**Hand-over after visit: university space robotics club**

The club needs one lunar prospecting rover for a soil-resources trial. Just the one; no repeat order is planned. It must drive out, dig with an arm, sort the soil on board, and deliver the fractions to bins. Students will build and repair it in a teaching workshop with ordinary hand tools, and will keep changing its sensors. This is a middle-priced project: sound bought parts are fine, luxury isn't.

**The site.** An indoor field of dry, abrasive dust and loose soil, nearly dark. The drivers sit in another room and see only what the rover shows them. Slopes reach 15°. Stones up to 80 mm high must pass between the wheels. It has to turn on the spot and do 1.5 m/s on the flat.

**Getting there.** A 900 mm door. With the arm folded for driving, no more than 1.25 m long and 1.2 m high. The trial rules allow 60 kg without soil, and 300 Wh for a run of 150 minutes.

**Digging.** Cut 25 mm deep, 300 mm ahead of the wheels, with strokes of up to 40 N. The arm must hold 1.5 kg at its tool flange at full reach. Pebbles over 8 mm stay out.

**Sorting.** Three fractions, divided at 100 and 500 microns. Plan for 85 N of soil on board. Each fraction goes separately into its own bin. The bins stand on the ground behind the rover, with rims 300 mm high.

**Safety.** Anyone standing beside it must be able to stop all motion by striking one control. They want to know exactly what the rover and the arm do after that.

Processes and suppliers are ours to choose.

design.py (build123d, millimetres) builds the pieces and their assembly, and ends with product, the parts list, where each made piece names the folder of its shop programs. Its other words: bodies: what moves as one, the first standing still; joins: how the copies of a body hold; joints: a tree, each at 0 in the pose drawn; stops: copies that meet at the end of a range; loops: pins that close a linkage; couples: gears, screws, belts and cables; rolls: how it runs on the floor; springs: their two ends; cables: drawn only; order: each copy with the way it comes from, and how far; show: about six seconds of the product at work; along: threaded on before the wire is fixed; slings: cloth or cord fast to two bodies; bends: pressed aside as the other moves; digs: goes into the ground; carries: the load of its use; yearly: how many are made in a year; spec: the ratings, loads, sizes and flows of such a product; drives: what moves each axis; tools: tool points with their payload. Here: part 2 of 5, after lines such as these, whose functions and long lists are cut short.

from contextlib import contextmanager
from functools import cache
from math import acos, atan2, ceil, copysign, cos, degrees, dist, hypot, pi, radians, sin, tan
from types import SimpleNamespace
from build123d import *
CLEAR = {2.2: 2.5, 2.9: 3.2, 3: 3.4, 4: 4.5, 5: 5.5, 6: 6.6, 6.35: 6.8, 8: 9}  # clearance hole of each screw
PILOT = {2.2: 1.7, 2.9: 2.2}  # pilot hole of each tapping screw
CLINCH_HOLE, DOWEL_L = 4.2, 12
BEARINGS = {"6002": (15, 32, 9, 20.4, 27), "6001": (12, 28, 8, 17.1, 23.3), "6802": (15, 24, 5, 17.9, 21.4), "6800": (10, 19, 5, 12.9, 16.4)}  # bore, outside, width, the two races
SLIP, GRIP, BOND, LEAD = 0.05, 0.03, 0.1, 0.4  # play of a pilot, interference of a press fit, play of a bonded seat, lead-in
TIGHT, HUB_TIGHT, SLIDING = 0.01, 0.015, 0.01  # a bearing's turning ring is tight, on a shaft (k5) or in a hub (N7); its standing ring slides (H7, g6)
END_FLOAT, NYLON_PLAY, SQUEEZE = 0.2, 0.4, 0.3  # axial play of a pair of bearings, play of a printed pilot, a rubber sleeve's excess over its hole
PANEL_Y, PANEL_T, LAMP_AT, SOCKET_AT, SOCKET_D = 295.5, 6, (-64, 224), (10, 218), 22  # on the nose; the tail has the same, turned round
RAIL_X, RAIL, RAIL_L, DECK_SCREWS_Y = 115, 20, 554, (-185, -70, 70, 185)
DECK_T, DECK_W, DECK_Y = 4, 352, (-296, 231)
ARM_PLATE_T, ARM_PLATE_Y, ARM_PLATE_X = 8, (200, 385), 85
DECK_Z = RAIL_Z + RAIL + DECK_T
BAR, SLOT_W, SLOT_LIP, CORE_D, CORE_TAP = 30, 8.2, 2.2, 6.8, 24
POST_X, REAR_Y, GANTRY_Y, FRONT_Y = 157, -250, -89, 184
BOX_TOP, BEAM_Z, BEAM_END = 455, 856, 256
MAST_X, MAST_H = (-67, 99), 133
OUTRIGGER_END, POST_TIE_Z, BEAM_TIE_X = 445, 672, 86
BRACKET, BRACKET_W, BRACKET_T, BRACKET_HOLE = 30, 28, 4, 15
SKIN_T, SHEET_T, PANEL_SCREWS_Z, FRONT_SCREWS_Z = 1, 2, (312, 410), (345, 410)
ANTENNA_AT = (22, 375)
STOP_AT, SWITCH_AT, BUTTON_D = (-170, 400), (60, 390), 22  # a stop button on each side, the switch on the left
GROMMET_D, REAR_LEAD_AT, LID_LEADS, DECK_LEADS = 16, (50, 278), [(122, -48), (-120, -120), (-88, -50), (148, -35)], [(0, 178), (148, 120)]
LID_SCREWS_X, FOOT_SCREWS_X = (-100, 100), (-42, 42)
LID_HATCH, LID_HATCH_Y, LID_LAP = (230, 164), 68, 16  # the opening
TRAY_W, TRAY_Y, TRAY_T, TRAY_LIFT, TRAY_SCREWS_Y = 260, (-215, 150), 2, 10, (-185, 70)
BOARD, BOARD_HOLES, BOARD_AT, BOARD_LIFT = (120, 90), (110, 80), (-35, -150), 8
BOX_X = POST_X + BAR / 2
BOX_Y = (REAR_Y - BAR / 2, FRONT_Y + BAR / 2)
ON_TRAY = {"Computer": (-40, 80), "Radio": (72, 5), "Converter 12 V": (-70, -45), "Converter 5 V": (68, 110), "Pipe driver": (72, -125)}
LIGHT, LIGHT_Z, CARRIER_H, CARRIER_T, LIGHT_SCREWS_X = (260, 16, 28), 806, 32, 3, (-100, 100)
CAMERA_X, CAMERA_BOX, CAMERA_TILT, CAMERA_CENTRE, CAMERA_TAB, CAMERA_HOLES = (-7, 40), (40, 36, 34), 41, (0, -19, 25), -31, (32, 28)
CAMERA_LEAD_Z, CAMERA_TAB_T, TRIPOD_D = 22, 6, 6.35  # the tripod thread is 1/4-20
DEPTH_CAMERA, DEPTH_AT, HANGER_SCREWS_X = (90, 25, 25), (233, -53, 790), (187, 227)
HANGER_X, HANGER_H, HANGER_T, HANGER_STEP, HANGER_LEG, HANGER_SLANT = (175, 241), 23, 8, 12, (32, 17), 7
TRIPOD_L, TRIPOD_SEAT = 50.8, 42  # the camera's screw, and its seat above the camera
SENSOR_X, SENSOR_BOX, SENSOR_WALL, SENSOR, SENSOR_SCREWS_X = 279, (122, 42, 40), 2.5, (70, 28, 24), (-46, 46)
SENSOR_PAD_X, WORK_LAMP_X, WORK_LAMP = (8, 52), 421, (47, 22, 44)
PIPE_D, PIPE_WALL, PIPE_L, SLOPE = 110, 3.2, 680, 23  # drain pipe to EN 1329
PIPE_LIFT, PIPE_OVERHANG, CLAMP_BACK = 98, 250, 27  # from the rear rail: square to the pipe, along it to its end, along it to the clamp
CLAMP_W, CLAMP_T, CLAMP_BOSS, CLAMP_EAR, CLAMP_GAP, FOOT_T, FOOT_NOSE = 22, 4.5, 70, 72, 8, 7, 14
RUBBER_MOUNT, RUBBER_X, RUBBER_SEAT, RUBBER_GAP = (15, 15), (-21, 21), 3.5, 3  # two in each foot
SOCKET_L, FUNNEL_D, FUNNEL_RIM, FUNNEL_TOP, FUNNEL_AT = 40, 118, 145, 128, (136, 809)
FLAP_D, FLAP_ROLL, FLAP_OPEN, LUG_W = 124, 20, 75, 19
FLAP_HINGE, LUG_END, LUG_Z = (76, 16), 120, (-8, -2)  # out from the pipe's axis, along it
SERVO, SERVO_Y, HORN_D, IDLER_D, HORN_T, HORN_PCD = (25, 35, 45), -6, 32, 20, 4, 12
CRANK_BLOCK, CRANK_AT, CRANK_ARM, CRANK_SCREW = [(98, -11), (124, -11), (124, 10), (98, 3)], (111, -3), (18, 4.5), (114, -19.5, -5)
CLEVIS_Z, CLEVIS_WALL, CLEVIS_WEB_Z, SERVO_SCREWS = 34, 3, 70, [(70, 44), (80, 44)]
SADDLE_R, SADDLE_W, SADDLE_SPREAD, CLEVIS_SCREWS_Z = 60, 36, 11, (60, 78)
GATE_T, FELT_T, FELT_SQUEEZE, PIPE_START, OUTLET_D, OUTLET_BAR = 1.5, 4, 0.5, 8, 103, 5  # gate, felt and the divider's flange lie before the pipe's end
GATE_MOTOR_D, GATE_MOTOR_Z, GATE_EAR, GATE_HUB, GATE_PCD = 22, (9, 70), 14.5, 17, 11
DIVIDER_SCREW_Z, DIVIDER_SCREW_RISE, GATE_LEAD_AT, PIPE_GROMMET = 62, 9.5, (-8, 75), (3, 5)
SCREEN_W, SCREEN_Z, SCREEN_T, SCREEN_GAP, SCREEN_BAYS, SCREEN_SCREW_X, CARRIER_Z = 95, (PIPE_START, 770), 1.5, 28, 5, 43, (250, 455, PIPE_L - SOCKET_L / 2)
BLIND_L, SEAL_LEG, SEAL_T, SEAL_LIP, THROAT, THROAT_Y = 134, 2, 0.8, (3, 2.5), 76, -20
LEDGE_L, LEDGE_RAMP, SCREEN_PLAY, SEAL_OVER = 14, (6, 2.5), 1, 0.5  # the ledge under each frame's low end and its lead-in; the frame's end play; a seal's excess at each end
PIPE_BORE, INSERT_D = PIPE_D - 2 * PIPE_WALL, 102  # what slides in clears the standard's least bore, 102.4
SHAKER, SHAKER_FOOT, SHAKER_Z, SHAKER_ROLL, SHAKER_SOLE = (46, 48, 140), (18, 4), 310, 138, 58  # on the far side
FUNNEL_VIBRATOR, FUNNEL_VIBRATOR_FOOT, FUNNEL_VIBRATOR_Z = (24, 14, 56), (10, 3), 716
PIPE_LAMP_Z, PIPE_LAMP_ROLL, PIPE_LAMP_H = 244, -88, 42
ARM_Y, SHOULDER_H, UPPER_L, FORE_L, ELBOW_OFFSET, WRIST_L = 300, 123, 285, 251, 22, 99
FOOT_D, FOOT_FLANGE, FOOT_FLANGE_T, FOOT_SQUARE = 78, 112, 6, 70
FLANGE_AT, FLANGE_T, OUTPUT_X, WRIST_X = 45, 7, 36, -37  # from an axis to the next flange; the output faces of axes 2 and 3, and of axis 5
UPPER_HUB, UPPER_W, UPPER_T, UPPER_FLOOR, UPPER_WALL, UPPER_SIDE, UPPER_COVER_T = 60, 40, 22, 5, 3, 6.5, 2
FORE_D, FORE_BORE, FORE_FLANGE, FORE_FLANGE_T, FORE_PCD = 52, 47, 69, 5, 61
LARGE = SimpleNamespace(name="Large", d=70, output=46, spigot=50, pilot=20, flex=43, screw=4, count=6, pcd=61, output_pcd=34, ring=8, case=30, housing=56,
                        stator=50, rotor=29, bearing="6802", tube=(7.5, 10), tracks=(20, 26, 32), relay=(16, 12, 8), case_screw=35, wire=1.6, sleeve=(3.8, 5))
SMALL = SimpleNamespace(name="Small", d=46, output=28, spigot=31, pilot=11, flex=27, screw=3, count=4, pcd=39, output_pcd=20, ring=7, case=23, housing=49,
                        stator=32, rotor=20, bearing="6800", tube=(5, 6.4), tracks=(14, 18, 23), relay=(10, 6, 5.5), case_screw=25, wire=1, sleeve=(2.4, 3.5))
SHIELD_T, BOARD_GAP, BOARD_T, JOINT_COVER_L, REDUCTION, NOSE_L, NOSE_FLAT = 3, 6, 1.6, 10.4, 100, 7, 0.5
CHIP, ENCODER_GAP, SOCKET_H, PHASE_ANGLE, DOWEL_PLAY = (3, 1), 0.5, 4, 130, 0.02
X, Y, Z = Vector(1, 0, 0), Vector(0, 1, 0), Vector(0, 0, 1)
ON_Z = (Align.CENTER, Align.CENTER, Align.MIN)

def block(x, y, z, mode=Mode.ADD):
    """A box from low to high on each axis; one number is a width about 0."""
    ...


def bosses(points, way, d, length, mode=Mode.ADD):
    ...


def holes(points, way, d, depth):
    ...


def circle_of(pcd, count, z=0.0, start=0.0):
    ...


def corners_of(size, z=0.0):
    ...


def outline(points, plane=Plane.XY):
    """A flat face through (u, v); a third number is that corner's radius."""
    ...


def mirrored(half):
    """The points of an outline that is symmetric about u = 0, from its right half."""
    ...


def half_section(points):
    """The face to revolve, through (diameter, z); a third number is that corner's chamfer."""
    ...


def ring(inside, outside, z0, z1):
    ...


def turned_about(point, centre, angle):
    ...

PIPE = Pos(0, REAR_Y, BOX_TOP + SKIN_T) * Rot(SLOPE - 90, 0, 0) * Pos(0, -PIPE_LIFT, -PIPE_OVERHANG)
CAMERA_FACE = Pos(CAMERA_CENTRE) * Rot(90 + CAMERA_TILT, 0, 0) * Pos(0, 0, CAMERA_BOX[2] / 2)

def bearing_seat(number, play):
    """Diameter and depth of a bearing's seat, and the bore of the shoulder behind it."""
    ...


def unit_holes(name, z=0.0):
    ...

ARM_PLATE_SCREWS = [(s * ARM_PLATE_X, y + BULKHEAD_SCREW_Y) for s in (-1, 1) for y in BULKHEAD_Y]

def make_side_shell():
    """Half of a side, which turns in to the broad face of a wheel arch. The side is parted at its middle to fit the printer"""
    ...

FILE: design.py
def make_mirrored_side_shell():
    return mirror(make_side_shell(), Plane.XZ)


def make_panel_lamp():
    """The tail's lit power button has the same body."""
    with BuildPart() as lamp:
        revolve(half_section([(0, -18), (12, -18), (12, 0), (15, 0), (15, 2), (11, 5), (0, 6)]), Axis.Z)
    return lamp.part


def make_panel_socket():
    """Round power and signal socket, with its angled plug."""
    d = SOCKET_D
    with BuildPart() as socket:
        revolve(half_section([(0, -18), (d, -18), (d, 0), (d + 5, 0), (d + 5, 3), (d - 2, 3), (d - 2, 5), (d + 1, 5), (d + 1, 7.5), (d - 3, 7.5), (d - 3, 21, 1), (0, 21)]), Axis.Z)
        bosses([(0, 0, 14)], X, 11, 18)
    return socket.part


def make_tail_lamp():
    with BuildPart() as lamp:
        block(RAIL, 13, (0, 8))
        fillet(lamp.edges().group_by(Axis.Z)[-1], 2)
    return lamp.part


FOOT_SCREWS = corners_of((FOOT_SQUARE, FOOT_SQUARE))


def make_arm_plate():
    with BuildPart() as plate:
        extrude(outline(mirrored([(ARM_PLATE_X + 15, ARM_PLATE_Y[0], 8), (ARM_PLATE_X + 15, ARM_Y - 10, 8), (FOOT_FLANGE / 2, ARM_PLATE_Y[1], 8)])), ARM_PLATE_T, dir=Z)
        holes([(x, y, 0) for x, y in ARM_PLATE_SCREWS] + [(x, ARM_Y + y, 0) for x, y, _ in FOOT_SCREWS], Z, 5, ARM_PLATE_T)
    return plate.part


# ================================================================ box and gantry
POSTS = [(x, y) for y in (REAR_Y, GANTRY_Y, FRONT_Y) for x in (-POST_X, POST_X)]
POST_BRACKETS = [(x, y + way * BAR / 2, way) for x, y in POSTS for way in [1 if y == REAR_Y else -1]]


def make_deck():
    w = DECK_W / 2
    with BuildPart() as deck:
        extrude(outline(mirrored([(w, DECK_Y[0], 28), (w, DECK_Y[1], 3)])), DECK_T, dir=Z)
        holes([(x, y, 0) for x in (-RAIL_X, RAIL_X) for y in DECK_SCREWS_Y], Z, CLEAR[5], DECK_T)
        holes([(x, y, 0) for x, y in POSTS], Z, CLEAR[8], DECK_T)
        holes([(x, y + way * BRACKET_HOLE, 0) for x, y, way in POST_BRACKETS], Z, CLEAR[6], DECK_T)
        holes([(*p, 0) for p in DECK_LEADS], Z, GROMMET_D, DECK_T)
    return deck.part


@cache
def bar_section():
    """30 x 30, slot 8, core for M8."""
    h = BAR / 2
    with BuildSketch() as section:
        RectangleRounded(BAR, BAR, 2)
        with PolarLocations(0, 4):
            Polygon(*mirrored([(4.55, 6), (8.25, 9.7), (8.25, h - SLOT_LIP), (SLOT_W / 2, h - SLOT_LIP), (SLOT_W / 2, h)]), align=None, mode=Mode.SUBTRACT)
        Circle(CORE_D / 2, mode=Mode.SUBTRACT)
        with GridLocations(23.2, 23.2, 2, 2):
            Circle(2.1, mode=Mode.SUBTRACT)
    return section.sketch


def bar(length, foot=False, head=False, key_hole=False):
    """A length along z; foot and head are tapped M8, and a key reaches a rail's screw through the hole under the head."""
    with BuildPart() as piece:
        extrude(bar_section(), length)
        if foot:
            holes([(0, 0, 0)], Z, 8, CORE_TAP)
        if head:
            holes([(0, 0, length)], -Z, 8, CORE_TAP)
        if key_hole:
            holes([(-BAR / 2, 0, length - BAR / 2)], X, CLEAR[6], BAR)
    return piece.part


BAR_L = {"Corner post": BOX_TOP - DECK_Z, "Gantry post": BEAM_Z - DECK_Z, "Box rail": 2 * POST_X - BAR, "Cross beam": 2 * POST_X - BAR, "Top beam": BOX_X + BEAM_END,
         "Mast post": MAST_H, "Mast bar": MAST_X[1] - MAST_X[0] - BAR, "Outrigger": BOX_X + OUTRIGGER_END}


def make_corner_post():
    return bar(BAR_L["Corner post"], foot=True, key_hole=True)


def make_gantry_post():
    return bar(BAR_L["Gantry post"], foot=True)


def make_box_rail():
    return bar(BAR_L["Box rail"], foot=True, head=True)


def make_cross_beam():
    return bar(BAR_L["Cross beam"])


def make_top_beam():
    return bar(BAR_L["Top beam"])


def make_mast_post():
    return bar(BAR_L["Mast post"])


def make_mast_bar():
    return bar(BAR_L["Mast bar"])


def make_outrigger():
    return bar(BAR_L["Outrigger"])


SIDE_PANEL_SCREWS = [(y, z) for y in (REAR_Y, GANTRY_Y, FRONT_Y) for z in PANEL_SCREWS_Z]


def side_panel(screws, fittings):
    """Flat, with the rover's y and z as its x and y."""
    with BuildPart() as panel:
        block((BOX_Y[0] - SKIN_T, BOX_Y[1]), (DECK_Z, BOX_TOP + SKIN_T), (0, SHEET_T))
        for at, d in [(p, CLEAR[6]) for p in screws] + fittings:
            holes([(*at, 0)], Z, d, SHEET_T)
    return panel.part


def make_right_panel():
    """Without screws; antenna and stop button fill its two holes."""
    return side_panel([], [(ANTENNA_AT, CLEAR[6]), (STOP_AT, BUTTON_D + 0.4)])


def make_left_panel():
    """Metal, since the stop button is struck."""
    return side_panel(SIDE_PANEL_SCREWS, [(STOP_AT, BUTTON_D + 0.4), (SWITCH_AT, BUTTON_D + 0.4)])  # 22 mm holes to IEC 60947-5-1


def make_rear_panel():
    with BuildPart() as panel:
        block(2 * BOX_X, (DECK_Z, BOX_TOP), (0, SKIN_T))
        holes([(*REAR_LEAD_AT, 0)], Z, GROMMET_D, SKIN_T)
    return panel.part


def make_front_panel():
    """It stands on the outrigger, between that bar's two brackets."""
    low, inner = DECK_Z + BAR, POST_X - BAR / 2
    with BuildPart() as panel:
        extrude(outline(mirrored([(inner, low), (inner, low + BRACKET + 1, 2), (BOX_X + SHEET_T, low + BRACKET + 1), (BOX_X + SHEET_T, BOX_TOP + SKIN_T)])), SHEET_T, dir=Z)
        holes([(x, z, 0) for x in (-POST_X, POST_X) for z in FRONT_SCREWS_Z], Z, CLEAR[6], SHEET_T)
    return panel.part


LID_HATCH_SCREWS = corners_of([size + LID_LAP for size in LID_HATCH])


def make_lid_hatch():
    """Comes off with pipe, gantry and leads in place."""
    with BuildPart() as hatch:
        with BuildSketch():
            RectangleRounded(*[size + 2 * LID_LAP for size in LID_HATCH], 6)
        extrude(amount=SKIN_T)
        holes(LID_HATCH_SCREWS, Z, CLEAR[3], SKIN_T)
    return hatch.part


def make_lid():
    notch, gap = POST_X - BAR / 2 - 0.5, BAR / 2 + 0.5
    with BuildPart() as lid:
        extrude(outline(mirrored([(notch, BOX_Y[0] - SKIN_T), (notch, REAR_Y + gap, 1), (BOX_X, REAR_Y + gap), (BOX_X, GANTRY_Y - gap), (notch, GANTRY_Y - gap, 1), (notch, GANTRY_Y + gap, 1),
                                  (BOX_X, GANTRY_Y + gap), (BOX_X, FRONT_Y - gap), (notch, FRONT_Y - gap, 1), (notch, BOX_Y[1])])), SKIN_T, dir=Z)
        holes([(x, FRONT_Y, 0) for x in LID_SCREWS_X] + [(x, REAR_Y, 0) for x in FOOT_SCREWS_X], Z, CLEAR[6], SKIN_T)
        holes([(*p, 0) for p in LID_LEADS], Z, GROMMET_D, SKIN_T)
        with BuildSketch(), Locations((0, LID_HATCH_Y)):
            RectangleRounded(*LID_HATCH, 12)
        extrude(amount=SKIN_T, mode=Mode.SUBTRACT)
        holes([(x, LID_HATCH_Y + y, 0) for x, y, _ in LID_HATCH_SCREWS], Z, CLINCH_HOLE, SKIN_T)
    return lid.part


STANDOFFS = [(BOARD_AT[0] + x, BOARD_AT[1] + y, 0) for x, y, _ in corners_of(BOARD_HOLES)]
STANDOFF_D = 4.2


def make_tray():
    with BuildPart() as tray:
        extrude(outline(mirrored([(TRAY_W / 2, TRAY_Y[0], 6), (TRAY_W / 2, TRAY_Y[1], 6)])), TRAY_T, dir=Z)
        holes([(x, y, 0) for x in (-RAIL_X, RAIL_X) for y in TRAY_SCREWS_Y], Z, CLEAR[5], TRAY_T)
        holes([(x + dx, y, 0) for name, (x, y) in ON_TRAY.items() for dx, _, _ in unit_holes(name)], Z, CLEAR[4], TRAY_T)
        holes(STANDOFFS, Z, STANDOFF_D, TRAY_T)
    return tray.part


def make_power_board():
    with BuildPart() as board:
        block(*BOARD, (0, 1.6))
        holes(corners_of(BOARD_HOLES), Z, 3.2, 1.6)
    return board.part


def make_stop_button():
    with BuildPart() as button:
        revolve(half_section([(0, -42), (BUTTON_D - 1, -42), (BUTTON_D - 1, -14), (BUTTON_D, -14), (BUTTON_D, 0), (30, 0), (30, 8), (20, 8), (20, 16), (40, 16), (40, 23), (30, 29), (0, 31)]), Axis.Z)
    return button.part


def make_main_switch():
    with BuildPart() as switch:
        revolve(half_section([(0, -42), (BUTTON_D - 1, -42), (BUTTON_D - 1, -14), (BUTTON_D, -14), (BUTTON_D, 0), (42, 0), (42, 6), (34, 12), (0, 12)]), Axis.Z)
        block(8, 32, (12, 26))
    return switch.part


def make_antenna():
    """z = 0 is the panel's face; the rod stands along y."""
    with BuildPart() as antenna:
        bosses([(0, 0, -9)], Z, 6, 9)
        bosses([(0, 0, 0)], Z, 11, 10)
        bosses([(0, -22, 12)], Y, 14, 123)
        fillet(antenna.edges().sort_by(Axis.Y)[-1], 4)
    return antenna.part


# ================================================================ lights and sensors
def make_light_carrier():
    with BuildPart() as carrier:
        with BuildSketch():
            RectangleRounded(2 * BOX_X, CARRIER_H, 2)
        extrude(amount=CARRIER_T)
        holes([(x, 0, 0) for x in (-POST_X, POST_X)], Z, CLEAR[6], CARRIER_T)
        holes([(x, 0, 0) for x in LIGHT_SCREWS_X], Z, CLEAR[4], CARRIER_T)
    return carrier.part


def make_light_bar():
    length, deep, high = LIGHT
    with BuildPart() as light:
        block(length, high, (0, deep))
        chamfer(light.edges().group_by(Axis.Z)[-1], 1.5)
        block(length - 30, high - 9, (deep - 3, deep), Mode.SUBTRACT)
        holes([(x, 0, 0) for x in LIGHT_SCREWS_X], Z, 4, 8)
    return light.part


def make_light_lens():
    length, deep, high = LIGHT
    with BuildPart() as lens:
        block(length - 30, high - 9, (deep - 3, deep - 1.5))
        with GridLocations(7, 5.6, 32, 3), Locations((0, 0, deep - 1.5)):
            Box(4, 3.6, 0.8, align=ON_Z)
    return lens.part


def make_camera_housing():
    """A cube that looks down toward -y, on a pedestal with one tab."""
    wide, high, deep = CAMERA_BOX
    with BuildPart(mode=Mode.PRIVATE) as cube:
        block(wide, high, (-deep, 0))
        fillet(cube.edges().filter_by(Axis.Z), 2)
    with BuildPart(mode=Mode.PRIVATE) as room:
        block(wide - 14, high - 6, (3 - deep, 0))
        bosses(corners_of(CAMERA_HOLES), -Z, PILOT[2.2], 8)
    with BuildPart() as housing:
        block(wide - 6, (-10, 8), (0, 16))
        block((CAMERA_TAB - 8, 0), BAR, (0, CAMERA_TAB_T))
        add(cube.part.moved(CAMERA_FACE))
        add(room.part.moved(CAMERA_FACE), mode=Mode.SUBTRACT)
        holes([(CAMERA_TAB, 0, 0)], Z, CLEAR[6], CAMERA_TAB_T)
        holes([(0, -8, CAMERA_LEAD_Z)], Y, 7, 20)
    return housing.part


def make_camera():
    wide, high, _ = CAMERA_BOX
    with BuildPart() as camera:
        with BuildSketch():
            RectangleRounded(wide - 1, high - 1, 2)
        extrude(amount=2)
        block(wide - 16, high - 10, (-12, 0))
        bosses([(0, 0, 2)], Z, 15, 3)
        holes([(0, 0, 5)], -Z, 10, 2)
        holes(corners_of(CAMERA_HOLES), Z, CLEAR[2.2], 2)
    return camera.part


def make_camera_hanger():
    """Drawn where it hangs: a block under the top beam, a step forward, and a broad leg that slants down to the camera."""
    (x, y, z), (wide, deep), end, under = DEPTH_AT, HANGER_LEG, HANGER_X[1], BEAM_Z - HANGER_H
    with BuildPart() as hanger:
        block(HANGER_X, (GANTRY_Y - BAR / 2, GANTRY_Y + BAR / 2), (under, BEAM_Z))
        block((end - wide + HANGER_SLANT, end), (GANTRY_Y, y + deep / 2), (under, BEAM_Z - HANGER_STEP))
        extrude(outline([(end - wide, z), (end, z), (end + HANGER_SLANT, under, 1.5), (end - wide + HANGER_SLANT, under)], Plane.XZ.offset(-y)), deep / 2, both=True)
        holes([(x, y, z)], Z, CLEAR[TRIPOD_D], TRIPOD_SEAT)
        holes([(x, y, z + TRIPOD_SEAT)], Z, 12.6, HANGER_H)
        holes([(u, GANTRY_Y, under) for u in HANGER_SCREWS_X], Z, CLEAR[6], HANGER_H)
        holes([(u, GANTRY_Y, under) for u in HANGER_SCREWS_X], Z, 13.5, HANGER_H - HANGER_T)
    return hanger.part


def make_depth_camera():
    """Hung by its tripod thread at z = 0; it looks along +y."""
    length, deep, high = DEPTH_CAMERA
    with BuildPart() as camera:
        with BuildSketch(Plane.XZ), Locations((0, -high / 2)):
            RectangleRounded(length, high, 10)
        extrude(amount=deep / 2, both=True)
        fillet(camera.edges().group_by(Axis.Y)[0], 5)
        for k in range(3):
            block((-36, -14), (-deep / 2, 1 - deep / 2), (-9.5 - 4 * k, -8 - 4 * k), Mode.SUBTRACT)
        holes([(x, deep / 2, -high / 2) for x in (-30, -12, 20, 33)], -Y, 8, 1)
        holes([(0, 0, 0)], -Z, TRIPOD_D, 9)
    return camera.part


SENSOR_LID_SCREWS = corners_of((SENSOR_BOX[0] - 9, SENSOR_BOX[1] - 9))
SENSOR_HOLES = [(x, -SENSOR_BOX[1] / 2, BRACKET_T + SENSOR[2] / 2) for x in (-25, 25)]


def make_sensor_housing():
    length, deep, high = SENSOR_BOX
    with BuildPart() as housing:
        with BuildSketch():
            RectangleRounded(length, deep, 2)
        extrude(amount=high)
        block(length - 2 * SENSOR_WALL, deep - 2 * SENSOR_WALL, (BRACKET_T, high), Mode.SUBTRACT)
        bosses(SENSOR_LID_SCREWS, Z, 8, high)
        holes([(x, y, high) for x, y, _ in SENSOR_LID_SCREWS], -Z, PILOT[2.2], 8)
        block(SENSOR[0] - 6, (0, deep), (BRACKET_T + 2, BRACKET_T + SENSOR[2]), Mode.SUBTRACT)  # window to the front
        holes([(x, 0, 0) for x in SENSOR_SCREWS_X], Z, CLEAR[6], BRACKET_T)
        holes(SENSOR_HOLES, Y, CLEAR[3], SENSOR_WALL)
        holes([(-length / 2, 0, 16)], X, 8, SENSOR_WALL)
    return housing.part


def make_sensor_lid():
    with BuildPart() as lid:
        with BuildSketch():
            RectangleRounded(*SENSOR_BOX[:2], 2)
        extrude(amount=SHEET_T)
        block(SENSOR_PAD_X, SENSOR_BOX[1] - 4, (SHEET_T, 2 * SHEET_T))
        holes(SENSOR_LID_SCREWS, Z, CLEAR[2.2], SHEET_T)
    return lid.part


def make_range_sensor():
    """Drawn where it lies in its housing."""
    back = SENSOR_WALL - SENSOR_BOX[1] / 2
    with BuildPart() as sensor:
        block(SENSOR[0], (back, back + SENSOR[1]), (BRACKET_T, BRACKET_T + SENSOR[2]))
        bosses([(x, back + SENSOR[1], BRACKET_T + SENSOR[2] / 2 + 1) for x in (-16, 16)], Y, 18, 4)
        holes([(x, back, z) for x, _, z in SENSOR_HOLES], Y, 3, 8)
    return sensor.part


def make_work_lamp():
    """A flat square box on a ball foot, whose stud goes into a slot nut."""
    wide, deep, high = WORK_LAMP
    with BuildPart() as lamp:
        block(wide, deep, (17, 17 + high))
        fillet(lamp.edges().filter_by(Axis.Y), 3)
        block(wide - 8, (deep / 2 - 2, deep / 2), (21, 13 + high), Mode.SUBTRACT)
        revolve(half_section([(0, -7.5), (6, -7.5), (6, 0), (28, 0), (28, 3), (14, 6), (10, 9), (15, 12), (15, 17), (0, 17)]), Axis.Z)
    return lamp.part


# ================================================================ pipe
SADDLE_WAYS = [X.rotate(Axis.Z, s * SADDLE_SPREAD) for s in (-1, 1)]  # two radial rows of bolts
DIVIDER_WAYS = [X.rotate(Axis.Z, a) for a in (-DIVIDER_SCREW_RISE, 180 + DIVIDER_SCREW_RISE)]
FUNNEL_SCREW_Z = CARRIER_Z[-1]  # the last pair of screens' screws holds the funnel too


def feet_of(size, foot):
    """Where the two holes of a vibration motor lie along it."""
    return [s * (size[2] - foot[0]) / 2 for s in (-1, 1)]


def make_pipe():
    with BuildPart() as pipe:
        revolve(half_section([(PIPE_BORE, PIPE_START), (PIPE_D, PIPE_START), (PIPE_D, PIPE_L), (PIPE_BORE, PIPE_L)]), Axis.Z)
        for way in SADDLE_WAYS:
            holes([(0, 0, z) for z in CLEVIS_SCREWS_Z], way.rotate(Axis.Z, FLAP_ROLL), CLEAR[4], PIPE_D)
        for way in DIVIDER_WAYS:
            holes([(0, 0, DIVIDER_SCREW_Z)], way, CLEAR[2.9], PIPE_D)
        holes([(0, *GATE_LEAD_AT)], -X, PIPE_GROMMET[1], PIPE_D)
        holes([(0, 0, SHAKER_Z + z) for z in feet_of(SHAKER, SHAKER_FOOT)], X.rotate(Axis.Z, SHAKER_ROLL), CLEAR[6], PIPE_D)
        for side in (X, -X):
            holes([(0, 0, z) for z in CARRIER_Z], side, CLEAR[2.9], PIPE_D)
    return pipe.part


def clamp_half(lower):
    """Rubber-lined band on the +y side; the lower one has the M8 boss and the nuts."""
    with BuildPart() as half:
        bosses([(0, 0, -CLAMP_W / 2)], Z, PIPE_D + 2 * CLAMP_T, CLAMP_W)
        bosses([(0, 0, z) for z in (-7, 3)], Z, PIPE_D + 2 * CLAMP_T + 3, 4)
        block(2 * CLAMP_EAR + 18, (CLAMP_GAP / 2, CLAMP_GAP / 2 + 2.5), CLAMP_W - 4)
        if lower:
            bosses([(0, 0, 0)], Y, 15, CLAMP_BOSS)
            bosses([(x, CLAMP_GAP / 2, 0) for x in (-CLAMP_EAR, CLAMP_EAR)], Y, 11, 7)
            holes([(0, CLAMP_BOSS, 0)], -Y, 8, 11)
        block(200, (-100, CLAMP_GAP / 2), 40, Mode.SUBTRACT)
        holes([(0, 0, -CLAMP_W)], Z, PIPE_D, 2 * CLAMP_W)
        holes([(x, 0, 0) for x in (-CLAMP_EAR, CLAMP_EAR)], Y, 6 if lower else CLEAR[6], 12)
    return half.part


def make_lower_clamp():
    return clamp_half(True)


def make_upper_clamp():
    return clamp_half(False)


def make_clamp_foot():
    """Stands on a bar, and carries two rubber mounts."""
    with BuildPart() as foot:
        with BuildSketch():
            RectangleRounded(2 * FOOT_SCREWS_X[1] + 26, BAR, 4)
        extrude(amount=FOOT_T)
        holes([(x, 0, 0) for x in FOOT_SCREWS_X], Z, CLEAR[6], FOOT_T)
        holes([(x, 0, 0) for x in RUBBER_X], Z, CLEAR[4], FOOT_T)
        holes([(x, 0, 0) for x in RUBBER_X], Z, 8.5, FOOT_T - RUBBER_SEAT)
    return foot.part


def make_rubber_mount():
    """A rubber bobbin with a tapped steel insert in each end."""
    d, high = RUBBER_MOUNT
    with BuildPart() as mount:
        bosses([(0, 0, 0)], Z, d, high)
        holes([(0, 0, z) for z in (0, high - 5.5)], Z, 4, 5.5)
    return mount.part


def make_clamp_block():
    """Rides on the rubber mounts and hides them; its sloping nose hangs out behind and takes the clamp's boss. Overloaded, it settles on the foot."""
    seat, low, roof = PIPE_LIFT - CLAMP_BOSS, FOOT_T + RUBBER_GAP, FOOT_T + RUBBER_MOUNT[1]

    def on_slope(along, up):
        return turned_about((along, up), (0, 0), SLOPE)

    heel = on_slope(12 - CLAMP_BACK, seat - FOOT_NOSE)
    with BuildPart() as piece:
        extrude(outline([heel, (heel[0], low), (BAR / 2, low), (*on_slope(28, seat), 5), (*on_slope(-CLAMP_BACK - 13, seat), 3), (*on_slope(-CLAMP_BACK - 13, seat - FOOT_NOSE), 3)], Plane.YZ),
                RUBBER_X[1] + 11, both=True)
        for s in (-1, 1):
            block((s * 22, s * 40), (-60, -BAR / 2), (-10, 40), Mode.SUBTRACT)
        holes([(x, 0, 0) for x in RUBBER_X], Z, RUBBER_MOUNT[0] + 4, roof)
        holes([(x, 0, roof) for x in RUBBER_X], Z, CLEAR[4], RUBBER_SEAT)
        holes([(x, 0, roof + RUBBER_SEAT) for x in RUBBER_X], Z, 8.5, seat)
        holes([(0, *on_slope(-CLAMP_BACK, seat))], Vector(0, *on_slope(0, -1)), CLEAR[8], FOOT_NOSE)
    return piece.part


def make_funnel():
    """Drawn where it sits: a level square mouth, which tapers into a socket on the pipe's end. The throat ends over the coarse screen, so all soil lands on it."""
    y, z = FUNNEL_AT
    front, pipe = y + FUNNEL_TOP / 2 + 4, Plane(PIPE)
    outside = (0, Mode.ADD, FUNNEL_D, PIPE_L + 180, (0, PIPE_L + 52), (FUNNEL_D - 6, 100))
    inside = (3.5, Mode.SUBTRACT, PIPE_BORE, SCREEN_Z[1] + 0.5, (THROAT_Y, SCREEN_Z[1] - 2 - THROAT / 2), (THROAT, THROAT))
    with BuildPart() as funnel:
        for wall, mode, d, end, throat_at, throat in (outside, inside):
            with BuildPart(mode=Mode.PRIVATE) as form:
                with BuildSketch(Plane((PIPE * Pos(0, *throat_at)).position, x_dir=X, z_dir=-pipe.y_dir)):
                    RectangleRounded(*throat, 8 - wall)
                with BuildSketch(Plane((0, y, z))):
                    RectangleRounded(FUNNEL_TOP - 2 * wall, FUNNEL_TOP - 2 * wall, 8 - wall)
                loft(ruled=True)
                bosses([pipe.offset(PIPE_L - SOCKET_L).origin], pipe.z_dir, d, end - PIPE_L + SOCKET_L)
                block(200, (front - wall, 400), (0, 1000), Mode.SUBTRACT)
                block(200, 800, (z, 1000), Mode.SUBTRACT)
            add(form.part, mode=mode)
        with BuildSketch(Plane((0, y, z))):
            RectangleRounded(FUNNEL_RIM, FUNNEL_RIM, 2)
            RectangleRounded(FUNNEL_TOP - 7, FUNNEL_TOP - 7, 4.5, mode=Mode.SUBTRACT)
        extrude(amount=4)
        holes([pipe.offset(PIPE_L - SOCKET_L).origin], pipe.z_dir, PIPE_D + 0.5, SOCKET_L)
        for side in (X, -X):
            holes([pipe.offset(FUNNEL_SCREW_Z).origin + side * PIPE_D / 2], side, CLEAR[2.9], 6)
        with Locations(pipe.offset(PIPE_L)):  # lead-in for the screens' seals
            Cone(PIPE_BORE / 2 + 1, PIPE_BORE / 2 - 0.5, 6, align=ON_Z, mode=Mode.SUBTRACT)
        # a pad under the throat carries the vibrator that keeps it from bridging
        pad = PIPE * Pos(0, FUNNEL_D / 2 + 3, FUNNEL_VIBRATOR_Z)
        with BuildSketch(Plane(pad * Rot(-90, 0, 0))):
            Rectangle(FUNNEL_VIBRATOR[0], FUNNEL_VIBRATOR[2])
        extrude(amount=-7)
        holes([(pad * Pos(0, 0, z)).position for z in feet_of(FUNNEL_VIBRATOR, FUNNEL_VIBRATOR_FOOT)], -pipe.y_dir, PILOT[2.9], 8.5)
    return funnel.part


def vibration_motor(size, foot, screw):
    """Cased eccentric motor with a foot at each end; y = 0 is its sole."""
    wide, high, length = size
    with BuildPart() as motor:
        block(wide, (0, high), length - 2 * foot[0])
        fillet(motor.edges().filter_by(Axis.Z).group_by(Axis.Y)[-1], round(0.45 * high))
        block(wide, (0, foot[1]), length)
        holes([(0, 0, z) for z in feet_of(size, foot)], Y, CLEAR[screw], foot[1])
    return motor.part

def make_shaker_saddle():
    """Beds the shaker on the pipe's +y side."""
    with BuildPart() as piece:
        block(SHAKER[0], (PIPE_D / 2 - 4, SHAKER_SOLE), SHAKER[2])
        holes([(0, 0, -SHAKER[2] / 2)], Z, PIPE_D, SHAKER[2])
        holes([(0, 0, z) for z in feet_of(SHAKER, SHAKER_FOOT)], Y, CLEAR[6], SHAKER_SOLE)
    return piece.part


GASKET_Z = (-2, 1)
CRANK_WAY = (Vector(CRANK_AT[0], 0, CRANK_AT[1]) - Vector(FLAP_HINGE[0], 0, FLAP_HINGE[1])).normalized()


def make_flap():
    """x points out to the hinge. The lid runs out into a flat lug, whose end sits in the crank's block."""
    back, front = LUG_Z
    with BuildPart() as flap:
        revolve(half_section([(0, back), (FLAP_D, back, 1.5), (FLAP_D, 4), (FLAP_D - 7, 4), (FLAP_D - 7, GASKET_Z[0]), (0, GASKET_Z[0])]), Axis.Z)
        half = [(FLAP_D / 2 - 12, 32), (FLAP_D / 2 + 8, LUG_W / 2, 14), (LUG_END, LUG_W / 2, 1)]
        extrude(outline(half + [(p[0], -p[1], *p[2:]) for p in reversed(half)], Plane.XY.offset(back)), front - back, dir=Z)
        holes([(0, 0, GASKET_Z[0])], -Z, GATE_HUB + 5, 1.5)  # room for the gate's screws
        holes([(CRANK_SCREW[0], -LUG_W / 2, CRANK_SCREW[2])], Y, PILOT[2.9], 12)
    return flap.part


def make_flap_gasket():
    """The gate's rim sinks a third of the way into it."""
    return ring(OUTLET_D - 3, PIPE_D + 4, 0, GASKET_Z[1] - GASKET_Z[0])


def on_servo(way, out=0.0, at=FLAP_HINGE):
    """A point so far out from the servo's upper (-Y) or lower face."""
    return Vector(at[0], SERVO_Y, at[1]) + way * (SERVO[1] / 2 + out)


def horn_screws(way, out):
    return [on_servo(way, out) + CRANK_WAY * s * HORN_PCD / 2 for s in (-1, 1)]


def make_servo_case():
    wide, high, length = SERVO
    with BuildPart() as case:
        with BuildSketch(Plane.XZ.offset(-SERVO_Y)), Locations((FLAP_HINGE[0], FLAP_HINGE[1] + (length - wide) / 2)):
            RectangleRounded(wide, length, 4)
        extrude(amount=high / 2, both=True)
        holes([on_servo(-Y)], Y, 6.06, high)
        for way in (Y, -Y):
            holes([on_servo(way, 0, at) for at in SERVO_SCREWS], -way, 3, 6)
    return case.part


def make_servo_horn():
    """The output shaft, with the round horn above the case and the idler below it."""
    with BuildPart() as horn:
        bosses([on_servo(-Y, 1)], Y, 6, SERVO[1] + 2)
        for way, d in ((-Y, HORN_D), (Y, IDLER_D)):
            bosses([on_servo(way, HORN_T)], -way, d, HORN_T - 0.1)
            holes(horn_screws(way, HORN_T), -way, 3, HORN_T)
    return horn.part


def make_flap_crank():
    """A block on the flap's lug, with an arm to the servo's horn and one to its idler."""
    (wide, thick), (x, y, z), play = CRANK_ARM, CRANK_SCREW, NYLON_PLAY / 2
    with BuildPart() as crank:
        extrude(outline([(*p, 2) for p in CRANK_BLOCK], Plane.XZ.offset(-SERVO_Y)), SERVO[1] / 2 + HORN_T + thick, both=True)
        for way in (Y, -Y):
            with BuildSketch(Plane(on_servo(way, HORN_T), x_dir=CRANK_WAY, z_dir=way)):
                Circle(wide / 2 + 1)
                Polygon((0, -wide / 2), (dist(CRANK_AT, FLAP_HINGE), -5), (dist(CRANK_AT, FLAP_HINGE), 5), (0, wide / 2), align=None)
            extrude(amount=thick)
            holes(horn_screws(way, HORN_T), way, CLEAR[3], thick)
        block((CRANK_BLOCK[0][0], LUG_END), LUG_W + 2 * play, (LUG_Z[0] - play / 2, LUG_Z[1] + play / 2), Mode.SUBTRACT)
        block((CRANK_BLOCK[0][0], LUG_END), (-LUG_W / 2 - play, -LUG_W / 2), (LUG_Z[0] - play, LUG_Z[1] + play))  # the screw draws the lug against this side
        holes([(x, 0, z)], -Y, CLEAR[2.9], -y)
        holes([CRANK_SCREW], -Y, 6.5, SERVO[1])
    return crank.part


def make_clevis():
    """A saddle on the pipe, with a pocket that holds the servo's tail and a web behind it."""
    ridge = SADDLE_R / cos(radians(SADDLE_SPREAD))
    eave = ridge - SADDLE_W / 2 * tan(radians(SADDLE_SPREAD))
    (wide, _, length), wall, start = SERVO, CLEVIS_WALL, FLAP_HINGE[1] + 8
    x0, x1 = [FLAP_HINGE[0] + s * (wide + NYLON_PLAY) / 2 for s in (-1, 1)]
    y0, y1, tail = on_servo(-Y).Y, on_servo(Y, 0.1).Y, FLAP_HINGE[1] - wide / 2 + length + NYLON_PLAY
    with BuildPart() as piece:
        extrude(outline([(PIPE_D / 2 - 6, -SADDLE_W / 2), (eave, -SADDLE_W / 2), (ridge, 0), (eave, SADDLE_W / 2), (PIPE_D / 2 - 6, SADDLE_W / 2)], Plane.XY.offset(start)), CLEVIS_SCREWS_Z[1] + 8 - start, dir=Z)
        block((PIPE_D / 2 - 9, x1 + wall), (y0 - wall, y1 + wall), (CLEVIS_Z, tail + wall))
        extrude(outline([(SADDLE_R - 2, tail + wall), (x1 + wall, tail + wall), (FLAP_HINGE[0], CLEVIS_WEB_Z, 3), (SADDLE_R - 2, CLEVIS_WEB_Z)], Plane.XZ.offset(-y0)), wall, dir=-Y)
        block((SADDLE_R - 5, SADDLE_R - 2), (y0 - wall, 1 - SADDLE_W / 2), (tail, CLEVIS_WEB_Z))
        block((x0, x1), (y0, y1), (start, tail), Mode.SUBTRACT)
        holes([(0, 0, 0)], Z, PIPE_D, PIPE_L)
        holes([(FLAP_HINGE[0], SERVO_Y, tail)], Z, 12, wall)  # for the servo's two plugs
        for way in (Y, -Y):
            holes([on_servo(way, 0, at) for at in SERVO_SCREWS], way, CLEAR[3], wall + 1)
        for way in SADDLE_WAYS:
            holes([(0, 0, z) for z in CLEVIS_SCREWS_Z], way, CLEAR[4], SADDLE_R + 1)
    return piece.part


def make_screen_frame():
    """Flat, y along the pipe; its low end is blind, and lies on a ledge of the outlet divider."""
    first, last = BLIND_L, SCREEN_Z[1] - 6
    step = (last - first) / SCREEN_BAYS
    with BuildPart() as frame:
        with BuildSketch():
            with Locations((0, sum(SCREEN_Z) / 2)):
                RectangleRounded(SCREEN_W, SCREEN_Z[1] - SCREEN_Z[0], 1)
            with Locations((0, (first + last) / 2)), GridLocations(0, step, 1, SCREEN_BAYS):
                RectangleRounded(SCREEN_W - 24, step - 8, 6, mode=Mode.SUBTRACT)
        extrude(amount=SCREEN_T)
        holes([(s * SCREEN_SCREW_X, z, 0) for s in (-1, 1) for z in CARRIER_Z], Z, CLEAR[2.2], SCREEN_T)
    return frame.part


def make_mesh(thick):
    with BuildPart() as mesh:
        block(SCREEN_W - 17, (BLIND_L - 2, SCREEN_Z[1] - 4), (0, thick))
    return mesh.part


def make_edge_seal():
    """A channel on a frame's edge, which is at x = 0. Its thin lip stands 4 out when free, and is drawn as the pipe's wall bends it."""
    out, aside = SEAL_LIP
    with BuildPart() as seal:
        with BuildSketch():
            with Locations((-SEAL_LEG, 0)):
                Rectangle(SEAL_LEG + SEAL_T, SCREEN_T + 2 * SEAL_T, align=(Align.MIN, Align.CENTER))
                Rectangle(SEAL_LEG, SCREEN_T, align=(Align.MIN, Align.CENTER), mode=Mode.SUBTRACT)
            Polygon((SEAL_T, 0), (out - 0.5, -aside), (out, 0.3 - aside), (SEAL_T, 1), align=None)
        extrude(amount=(SCREEN_Z[1] - SCREEN_Z[0]) / 2 + SEAL_OVER, both=True)
    return seal.part


SCREENS_Y = [s * (SCREEN_GAP + SCREEN_T) / 2 for s in (1, -1)]  # the middle of the fine frame and of the coarse one


def seal_room(z):
    for y in SCREENS_Y:
        for s in (-1, 1):
            for start, half in ((-SEAL_LEG, SCREEN_T / 2 + SEAL_T), (SEAL_T, SEAL_LIP[1])):
                block((s * (SCREEN_W / 2 + start - 0.3), s * PIPE_D), (y - half - 0.3, y + half + 0.3), z, Mode.SUBTRACT)


# first the fines, then 100 to 500 microns to either side, and the coarse grains last
DIVIDER_FACE, NOSE_W = GATE_T + FELT_T - FELT_SQUEEZE, 2 * GATE_EAR + 12
GATE_SCREWS, GATE_MOTOR_SCREWS = circle_of(GATE_PCD, 3, 0, 90), circle_of(2 * GATE_EAR, 2, GATE_MOTOR_Z[0] - 2)


@cache
def outlet_face():
    """A rim, a bar under each screen, and the nose between the bars."""
    with BuildSketch() as face:
        Circle(PIPE_D / 2)
        Circle(OUTLET_D / 2, mode=Mode.SUBTRACT)
        with Locations(*[(0, y + (OUTLET_BAR - SCREEN_T) / 2) for y in SCREENS_Y]):
            Rectangle(OUTLET_D - 1, OUTLET_BAR)
        Rectangle(NOSE_W, SCREEN_GAP + SCREEN_T)
        Circle(GATE_HUB / 2, mode=Mode.SUBTRACT)
    return face.sketch


def make_outlet_divider():
    """Its flange lies on the pipe's end, and has a ledge under each screen. A slim nose between the screens holds the gate's motor, on a web that the soil passes under."""
    roof, slim, back = SCREEN_GAP / 2 - 0.3, GATE_MOTOR_D / 2 + 2.5, GATE_MOTOR_Z[1] + 10
    seats, thick, tip, (run, drop) = [y + SCREEN_T / 2 for y in SCREENS_Y], OUTLET_BAR - SCREEN_T, PIPE_START + LEDGE_L, LEDGE_RAMP
    with BuildPart() as divider:
        extrude(outline([(-roof, DIVIDER_SCREW_Z - 6), (-3, DIVIDER_SCREW_Z - 6), (-3, back), (3 - roof, back + 35), (-roof, back + 35)], Plane.YZ), PIPE_D / 2, both=True)
        for y in seats:
            extrude(outline([(y, PIPE_START), (y + thick, PIPE_START), (y + thick, tip), (y + drop, tip), (y, tip - run)], Plane.YZ), PIPE_D / 2, both=True)
        bosses([(0, 0, 0)], Z, INSERT_D, BLIND_L, Mode.INTERSECT)
        seal_room((PIPE_START, BLIND_L))
        extrude(outline(mirrored([(NOSE_W / 2, PIPE_START), (NOSE_W / 2, 18), (slim, 50), (slim, back), (0.6, BLIND_L - 4)]), Plane.XZ), roof, both=True)
        chamfer(divider.edges().filter_by(Axis.X).group_by(Axis.Z)[-1], drop)
        extrude(Pos(0, 0, DIVIDER_FACE) * outlet_face(), PIPE_START - DIVIDER_FACE)
        for y in seats:
            block(SCREEN_W + 2 * NYLON_PLAY, (y - SCREEN_T - 0.3, y), (PIPE_START - SCREEN_PLAY, PIPE_START), Mode.SUBTRACT)
        with BuildSketch():
            SlotOverall(NOSE_W - 4, GATE_MOTOR_D + 1)
        extrude(amount=GATE_MOTOR_Z[0], mode=Mode.SUBTRACT)
        holes([(0, 0, 0)], Z, GATE_MOTOR_D + NYLON_PLAY, back)
        holes(GATE_MOTOR_SCREWS, Z, PILOT[2.2], 8)
        holes([(0, *GATE_LEAD_AT)], -X, PIPE_GROMMET[1], PIPE_D)
        for way in DIVIDER_WAYS:
            holes([way * PIPE_D / 2 + Z * DIVIDER_SCREW_Z], -way, PILOT[2.9], 15)
    return divider.part


def make_gate_felt():
    """Soft wool felt, SAE F-13. Seals the outlets from each other, and wipes the gate's hub."""
    with BuildPart() as felt:
        extrude(outlet_face(), FELT_T)
    return felt.part


def make_gate():
    """Its window is that of the fines."""
    with BuildPart() as gate:
        bosses([(0, 0, 0)], Z, PIPE_D, GATE_T)
        with BuildSketch() as window:
            Circle(OUTLET_D / 2)
            with Locations((0, SCREEN_GAP / 2 + OUTLET_BAR)):
                Rectangle(PIPE_D, PIPE_D, align=(Align.CENTER, Align.MIN), mode=Mode.INTERSECT)
            fillet(window.vertices(), 1.5)
        extrude(amount=GATE_T, mode=Mode.SUBTRACT)
        holes(GATE_SCREWS, Z, CLEAR[3], GATE_T)
    return gate.part


def make_gate_motor():
    front, back = GATE_MOTOR_Z
    with BuildPart() as motor:
        with BuildSketch(Plane.XY.offset(front)):
            SlotOverall(NOSE_W - 5, GATE_MOTOR_D)
        extrude(amount=-2)
        bosses([(0, 0, front)], Z, GATE_MOTOR_D, back - front)
        holes(GATE_MOTOR_SCREWS, Z, CLEAR[2.2], 2)
        holes([(0, 0, 0)], Z, 6.06, front + 12)
    return motor.part


def make_gate_hub():
    """The gear motor's output shaft and its flange."""
    with BuildPart() as hub:
        bosses([(0, 0, GATE_T)], Z, GATE_HUB, 5)
        bosses([(0, 0, GATE_T)], Z, 6, GATE_MOTOR_Z[0] + 12 - GATE_T - SLIP)
        holes(GATE_SCREWS, Z, 3, GATE_T + 5)
    return hub.part


def make_pipe_lamp():
    """An LED on a stiff sleeved lead, drawn on the pipe's +x side, to which its pad sticks."""
    tip = PIPE_D / 2 + PIPE_LAMP_H
    with BuildPart() as lamp:
        bosses([(tip - 9, 0, 0)], X, 5, 9)
        fillet(lamp.edges().sort_by(Axis.X)[-1], 2.2)
        bosses([(0, 0, 0)], X, 3, tip - 9)
        block((0, PIPE_D / 2 + 1.5), 12, 12)
        holes([(0, 0, -10)], Z, PIPE_D, 20)
    return lamp.part


def make_screen_carrier():
    """Spaces the two frames and takes a screw through the pipe's wall."""
    with BuildPart() as carrier:
        block((SCREEN_SCREW_X - 3.5, PIPE_D / 2), SCREEN_GAP, 20)
        bosses([(0, 0, -10)], Z, INSERT_D, 20, Mode.INTERSECT)
        seal_room(20)
        for way in (Y, -Y):
            holes([Vector(SCREEN_SCREW_X, 0, 0) + way * SCREEN_GAP / 2], -way, PILOT[2.2], 8)
        holes([(PIPE_D / 2, 0, 0)], -X, PILOT[2.9], PIPE_D / 2)
    return carrier.part


# ================================================================ joint modules, in two sizes
def case_screws(m, z):
    return circle_of(m.pcd, m.count, z, 180 / m.count)


def output_screws(m, z):
    return circle_of(m.output_pcd, m.count, z, 180 / m.count)


def dowel_at(m, z):
    return [(m.output_pcd / 2, 0, z)]


def board_screws(m, z):
    return circle_of(m.pcd, 3, z, 60) if m is LARGE else circle_of(m.pcd, 2, z, 90)


def cover_screws(m, z):
    """A small module has no cover of its own: it lies in a closed link."""
    return circle_of(m.pcd, 2, z, 90) if m is LARGE else []


def phase_at(m, z):
    """Where the phase leads pass shield and board."""
    return Vector(m.stator / 2 - 3, 0, z).rotate(Axis.Z, PHASE_ANGLE)


def stations(m):
    """z of the shield's floor, the encoder rings' faces, and the board's front and back."""
    floor = -m.housing - SHIELD_T
    front = floor - BOARD_GAP
    return SimpleNamespace(floor=floor, rings=front + CHIP[1] + ENCODER_GAP, front=front, back=front - BOARD_T)


def reducer_case(m):
    """Circular spline and the outer ring of the crossed roller bearing."""
    step = -m.ring - 9
    with BuildPart() as case:
        revolve(half_section([(m.output + 0.06, 2 - m.ring), (m.spigot - SLIP, 2 - m.ring, 0.3), (m.spigot - SLIP, -m.ring), (m.d, -m.ring), (m.d, -m.case), (m.flex, -m.case), (m.flex, step - 0.05),
                              (m.output + 0.06, step - 0.05), (m.output + 0.06, step + 2.95), (m.output + 4.06, step + 2.95), (m.output + 4.06, step + 6.05), (m.output + 0.06, step + 6.05)]), Axis.Z)
        holes(case_screws(m, -m.ring), -Z, CLEAR[m.screw], m.case)
    return case.part


def reducer_output(m):
    """Flange, inner ring, flexspline and the cable tube, which carries the output's encoder magnet."""
    step, end = -m.ring - 9, stations(m).rings
    with BuildPart() as output:
        revolve(half_section([(m.tube[0], 2), (m.pilot - SLIP, 2, 0.3), (m.pilot - SLIP, 0), (m.output, 0, 0.3), (m.output, step + 6), (m.output + 4, step + 6), (m.output + 4, step + 3), (m.output, step + 3),
                              (m.output, step), (m.flex - 0.1, step), (m.flex - 0.1, 2 - m.case), (m.flex - 1.3, 2 - m.case), (m.flex - 1.3, -11), (m.tube[1], -11), (m.tube[1], end), (m.tube[0], end)]), Axis.Z)
        holes(output_screws(m, 0), -Z, m.screw, 9)
        holes(dowel_at(m, 0), -Z, m.screw + DOWEL_PLAY, DOWEL_L / 2 + END_FLOAT)
    return output.part


def wave_generator(m):
    """Its bore has a flat, by which the rotor shaft drives it."""
    d, z = BEARINGS[m.bearing][0], (2 - m.case, 2 - m.case + NOSE_L)
    with BuildPart() as wave:
        add(ring(d, m.flex - 1.4, *z))
        block(0.6 * d, (d / 2 - NOSE_FLAT + SLIP / 2, d / 2), z)
    return wave.part


def motor_housing(m):
    """The front bearing is bonded into it and locates the rotor; the rear one floats."""
    seat, width, race = bearing_seat(m.bearing, 3 * SLIDING)
    front, wall = -m.case, -m.case - 1 - width
    with BuildPart() as housing:
        revolve(half_section([(race, front + 1.5), (m.flex - SLIP, front + 1.5, 0.3), (m.flex - SLIP, front), (m.d, front, 0.3), (m.d, -m.housing, 0.3), (m.stator, -m.housing, LEAD), (m.stator, wall - 2),
                              (m.stator - 3, wall - 2), (m.stator - 3, wall), (seat, wall, 0.3), (seat, front - 1), (race, front - 1)]), Axis.Z)
        holes(case_screws(m, front), -Z, m.screw, 3.5 * m.screw)
        holes(board_screws(m, -m.housing), Z, 3, 10)
    return housing.part


def joint_stator(m):
    z0, z1 = 4 - m.housing, -m.case - 8
    with BuildPart() as stator:
        with BuildSketch(Plane.XY.offset(z0)):
            Circle((m.stator - BOND) / 2)
            Circle(m.rotor / 2 + 0.4, mode=Mode.SUBTRACT)
            with PolarLocations(m.rotor / 2 + 1, 12):
                Rectangle(m.rotor / 4, 1.5, mode=Mode.SUBTRACT)
        extrude(amount=z1 - z0)
    return stator.part


def joint_rotor(m):
    return ring(BEARINGS[m.bearing][0] + 2.5 + BOND, m.rotor, 4 - m.housing, -m.case - 8)


def rotor_shaft(m):
    d, _, width, _, _ = BEARINGS[m.bearing]
    bore, front, end, journal = m.tube[1] + 0.6, 2 - m.case + NOSE_L, stations(m).floor - 2.5, d + TIGHT
    with BuildPart() as shaft:
        revolve(half_section([(bore, front), (d - SLIP, front, 0.3), (d - SLIP, 0.5 - m.case), (journal, -m.case), (journal, -m.case - 1 - width), (d + 2.5, -m.case - 1 - width, 0.3),
                              (d + 2.5, 3 - m.housing, 0.3), (journal, 3 - m.housing), (journal, end, 0.3), (bore, end)]), Axis.Z)
        block(d, (d / 2 - NOSE_FLAT, d), (front - NOSE_L, front), Mode.SUBTRACT)
    return shaft.part


def motor_shield(m):
    """Carries the rear bearing and screens the encoders from the motor. The board's seat is turned with it, which centres the chips and sets their gap."""
    seat, width, race = bearing_seat(m.bearing, SLIDING)
    top, z, recess = 3 - m.housing, stations(m), m.d - 2 + SLIP
    with BuildPart() as shield:
        revolve(half_section([(seat, top, 0.3), (m.stator - SLIP, top, 0.3), (m.stator - SLIP, -m.housing), (m.d, -m.housing), (m.d, z.back + 0.1), (recess, z.back + 0.1, 0.3), (recess, z.front),
                              (m.stator + 1, z.front), (m.stator + 1, z.floor), (race, z.floor), (race, top - width - END_FLOAT), (seat, top - width - END_FLOAT)]), Axis.Z)
        holes(board_screws(m, z.front), Z, CLEAR[3], BOARD_GAP + SHIELD_T)
        holes([phase_at(m, z.floor)], Z, m.sleeve[1], SHIELD_T + 3)
        if m is LARGE:
            holes(cover_screws(m, z.front), Z, 3, BOARD_GAP + SHIELD_T)
    return shield.part


def motor_magnet(m):
    """A cup, whose rim lies round the output's ring and level with it."""
    d, z, (_, inside, outside) = BEARINGS[m.bearing][0] + BOND, stations(m), m.tracks
    with BuildPart() as magnet:
        revolve(half_section([(d, z.floor - 0.6), (outside, z.floor - 0.6), (outside, z.rings), (inside, z.rings), (inside, z.floor - 2.2), (d, z.floor - 2.2)]), Axis.Z)
    return magnet.part


def output_magnet(m):
    face = stations(m).rings
    return ring(m.tube[1] + BOND, m.tracks[0], face, face + 1.5)


def bus_socket_x(m):
    return m.d / 2 - 12, m.d / 2 - 6


def joint_driver(m):
    """Round driver board. On its front two opposite chips read each ring, which cancels run-out; on its back lie the sockets and the relay that shorts the phases."""
    z, phase, (inner, outer) = stations(m), phase_at(m, 0), bus_socket_x(m)
    with BuildPart() as board:
        bosses([(0, 0, z.front)], -Z, m.d - 2, BOARD_T)
        for track, start in ((m.tracks[0] - CHIP[0], 90), (sum(m.tracks[1:]) / 2, 0)):
            with Locations(*circle_of(track, 2, z.front, start)):
                Box(CHIP[0], CHIP[0], CHIP[1], align=ON_Z)
        for x in ((inner, outer), (2 - outer, 2 - inner)):
            block(x, 9, (z.back - SOCKET_H, z.back))
        block((phase.X + 5 * m.wire, phase.X + 5 * m.wire + 6), (phase.Y - 3 * m.wire, phase.Y + 3 * m.wire), (z.back - SOCKET_H, z.back))
        with Locations((0, -m.d / 4, z.back - m.relay[2])):
            Box(*m.relay, align=ON_Z)
        holes([(0, 0, z.front)], -Z, m.tube[0] + 1, BOARD_T)
        holes([phase_at(m, z.front)], -Z, m.sleeve[1] + 1, BOARD_T)
        holes(board_screws(m, z.front) + cover_screws(m, z.front), -Z, CLEAR[3], BOARD_T)
    return board.part


def make_large_housing():
    return motor_housing(LARGE)


def make_small_housing():
    return motor_housing(SMALL)


def make_large_shaft():
    return rotor_shaft(LARGE)


def make_small_shaft():
    return rotor_shaft(SMALL)


def make_large_shield():
    return motor_shield(LARGE)


def make_small_shield():
    return motor_shield(SMALL)


def make_large_cover():
    """Goes on last, over the plugged leads; the bus leaves by the notch on +x."""
    m, rim, wall = LARGE, stations(LARGE).back, 1.5
    end = rim - JOINT_COVER_L
    with BuildPart() as cover:
        bosses([(0, 0, rim)], -Z, m.d, JOINT_COVER_L)
        fillet(cover.edges().sort_by(Axis.Z)[0], wall)
        holes([(0, 0, rim)], -Z, m.d - 2 * wall, JOINT_COVER_L - wall)
        for x, y, _ in cover_screws(m, end):  # the heads lie in notches
            for wide, depth, mode in ((9, JOINT_COVER_L, Mode.ADD), (5.9, 4, Mode.SUBTRACT)):
                with BuildSketch(Plane((x, y, end), x_dir=(x, y, 0), z_dir=Z)), Locations((3, 0)):
                    SlotCenterToCenter(6, wide)
                extrude(amount=depth, mode=mode)
        holes(cover_screws(m, rim), -Z, CLEAR[3], JOINT_COVER_L)
        bosses([(0, 0, rim)], -Z, m.d, JOINT_COVER_L, Mode.INTERSECT)
        block((m.d / 2 - 5, m.d), 7, (end + wall, rim), Mode.SUBTRACT)
    return cover.part


# ================================================================ the arm's links
def screw_seat(m):
    """z of the case screws' heads, which lie sunk in the link that holds the module."""
    return -1.2 - m.screw


def sunk_holes(m, place, spots):
    """Holes for screws whose heads lie sunk in the ring that holds a module; place is the module's frame."""
    way = Plane(place).z_dir
    holes([(place * Pos(x, y, -m.ring)).position for x, y, *_ in spots], way, CLEAR[m.screw], m.ring)
    holes([(place * Pos(x, y, screw_seat(m))).position for x, y, *_ in spots], way, 2 * m.screw if m is SMALL else 7.5, m.screw + 1)


def module_seat(m, place):
    """Cuts a module's pilot bore and screw holes into the link."""
    holes([(place * Pos(0, 0, -m.ring)).position], Plane(place).z_dir, m.spigot, m.ring)
    sunk_holes(m, place, case_screws(m, 0))


def output_seat(m, place, thick, pilot=None):
    """Cuts the pilot bore, the reamed dowel hole and the screw holes by which a link sits on a module's output."""
    way = Plane(place).z_dir
    holes([place.position], way, m.pilot, pilot or thick)
    holes([(place * Pos(p)).position for p in dowel_at(m, 0)], way, m.screw - TIGHT, thick)
    holes([(place * Pos(p)).position for p in output_screws(m, 0)], way, CLEAR[m.screw], thick)


def facing(origin, way, x_dir):
    return Location(Plane(origin, x_dir=x_dir, z_dir=way))


FOOT_H = SHOULDER_H - FLANGE_AT  # to the output face of axis 1
FORE_TUBE = FORE_L - 2 * FLANGE_AT  # from the elbow's flange to the output face of axis 4
IN_FOOT = Pos(0, 0, FOOT_H) * Rot(0, 0, -90)
IN_BRACKET = facing((OUTPUT_X, 0, 0), X, -Z)
ON_CHEEK, IN_KNUCKLE = facing((WRIST_X, 0, 0), -X, -Y), facing((WRIST_X, 0, 0), -X, Z)
IN_WRIST = Pos(0, 0, WRIST_L)
FOOT_LEAD_Z = 6.5


def foot_notch():
    """The lead's way through the foot's flange."""
    return outline(mirrored([(12, -FOOT_FLANGE / 2 - 8, 5.5), (12, -FOOT_D / 2 - 0.2, 5.5)]))


def make_arm_foot():
    """Four M5 screws on a 70 mm square hold it down."""
    top, under = FOOT_H - 1, FOOT_H - LARGE.ring
    with BuildPart() as foot:
        revolve(half_section([(LARGE.d + 1, 0, LEAD), (FOOT_FLANGE, 0, LEAD), (FOOT_FLANGE, FOOT_FLANGE_T, LEAD), (FOOT_D, FOOT_FLANGE_T), (FOOT_D, top, 1), (LARGE.spigot, top, LEAD),
                              (LARGE.spigot, under, LEAD), (LARGE.d + 1, under)]), Axis.Z)
        module_seat(LARGE, IN_FOOT)
        holes(FOOT_SCREWS, Z, CLEAR[5], FOOT_FLANGE_T)
        extrude(foot_notch(), FOOT_FLANGE_T, dir=Z, mode=Mode.SUBTRACT)
        holes([(0, 0, FOOT_LEAD_Z)], -Y, 8, FOOT_D / 2 + 1)
    return foot.part


BRACKET_RING, FLANGE_W = 76, 62


def link_bracket(offset, wide):
    """An angle about a large module: its ring holds the case, its flange lies below, with a seat `wide` across at y = offset."""
    r, low, inner = BRACKET_RING / 2, -FLANGE_AT, OUTPUT_X - LARGE.ring
    back, front = [(y, low + FLANGE_T + 4) for y in (-FLANGE_W / 2, offset + wide / 2)]
    tangents = [turned_about((r, 0), (0, 0), degrees(atan2(z, y) + s * acos(r / hypot(y, z)))) for s, (y, z) in ((1, front), (-1, back))]
    with BuildPart() as bracket:
        with BuildSketch(Plane.YZ.offset(inner)):
            Circle(r)
            add(outline([(back[0], low), (front[0], low), (*front, 8), *tangents, (*back, 8)]))
        extrude(amount=LARGE.ring - 1)
        extrude(outline([(-wide / 2, back[0], 24), (inner, back[0]), (inner, front[0]), (-wide / 2, front[0], 24)], Plane.XY.offset(low)), FLANGE_T, dir=Z)
        module_seat(LARGE, IN_BRACKET)
    return bracket.part


def make_shoulder():
    with BuildPart() as shoulder:
        add(link_bracket(0, FLANGE_W))
        output_seat(LARGE, Pos(0, 0, -FLANGE_AT) * Rot(0, 0, -90), FLANGE_T)
    return shoulder.part


def make_elbow():
    with BuildPart() as elbow:
        add(link_bracket(ELBOW_OFFSET, FORE_FLANGE + 1))
        holes([(0, ELBOW_OFFSET, -FLANGE_AT)], Z, FORE_D, 2)
        holes([(0, ELBOW_OFFSET, -FLANGE_AT)], Z, FORE_BORE - 3, FLANGE_T)
        holes([(x, ELBOW_OFFSET + y, z) for x, y, z in circle_of(FORE_PCD, 4, -FLANGE_AT, 45)], Z, 4, FLANGE_T)
    return elbow.part


@cache
def upper_arm_outline():
    with BuildSketch() as plan:
        with Locations((0, 0), (UPPER_L, 0)):
            Circle(UPPER_HUB / 2)
        with Locations((UPPER_L / 2, 0)):
            Rectangle(UPPER_L, UPPER_W)
        fillet([v for v in plan.vertices() if abs(abs(v.Y) - UPPER_W / 2) < 0.01], 50)
    return plan.sketch
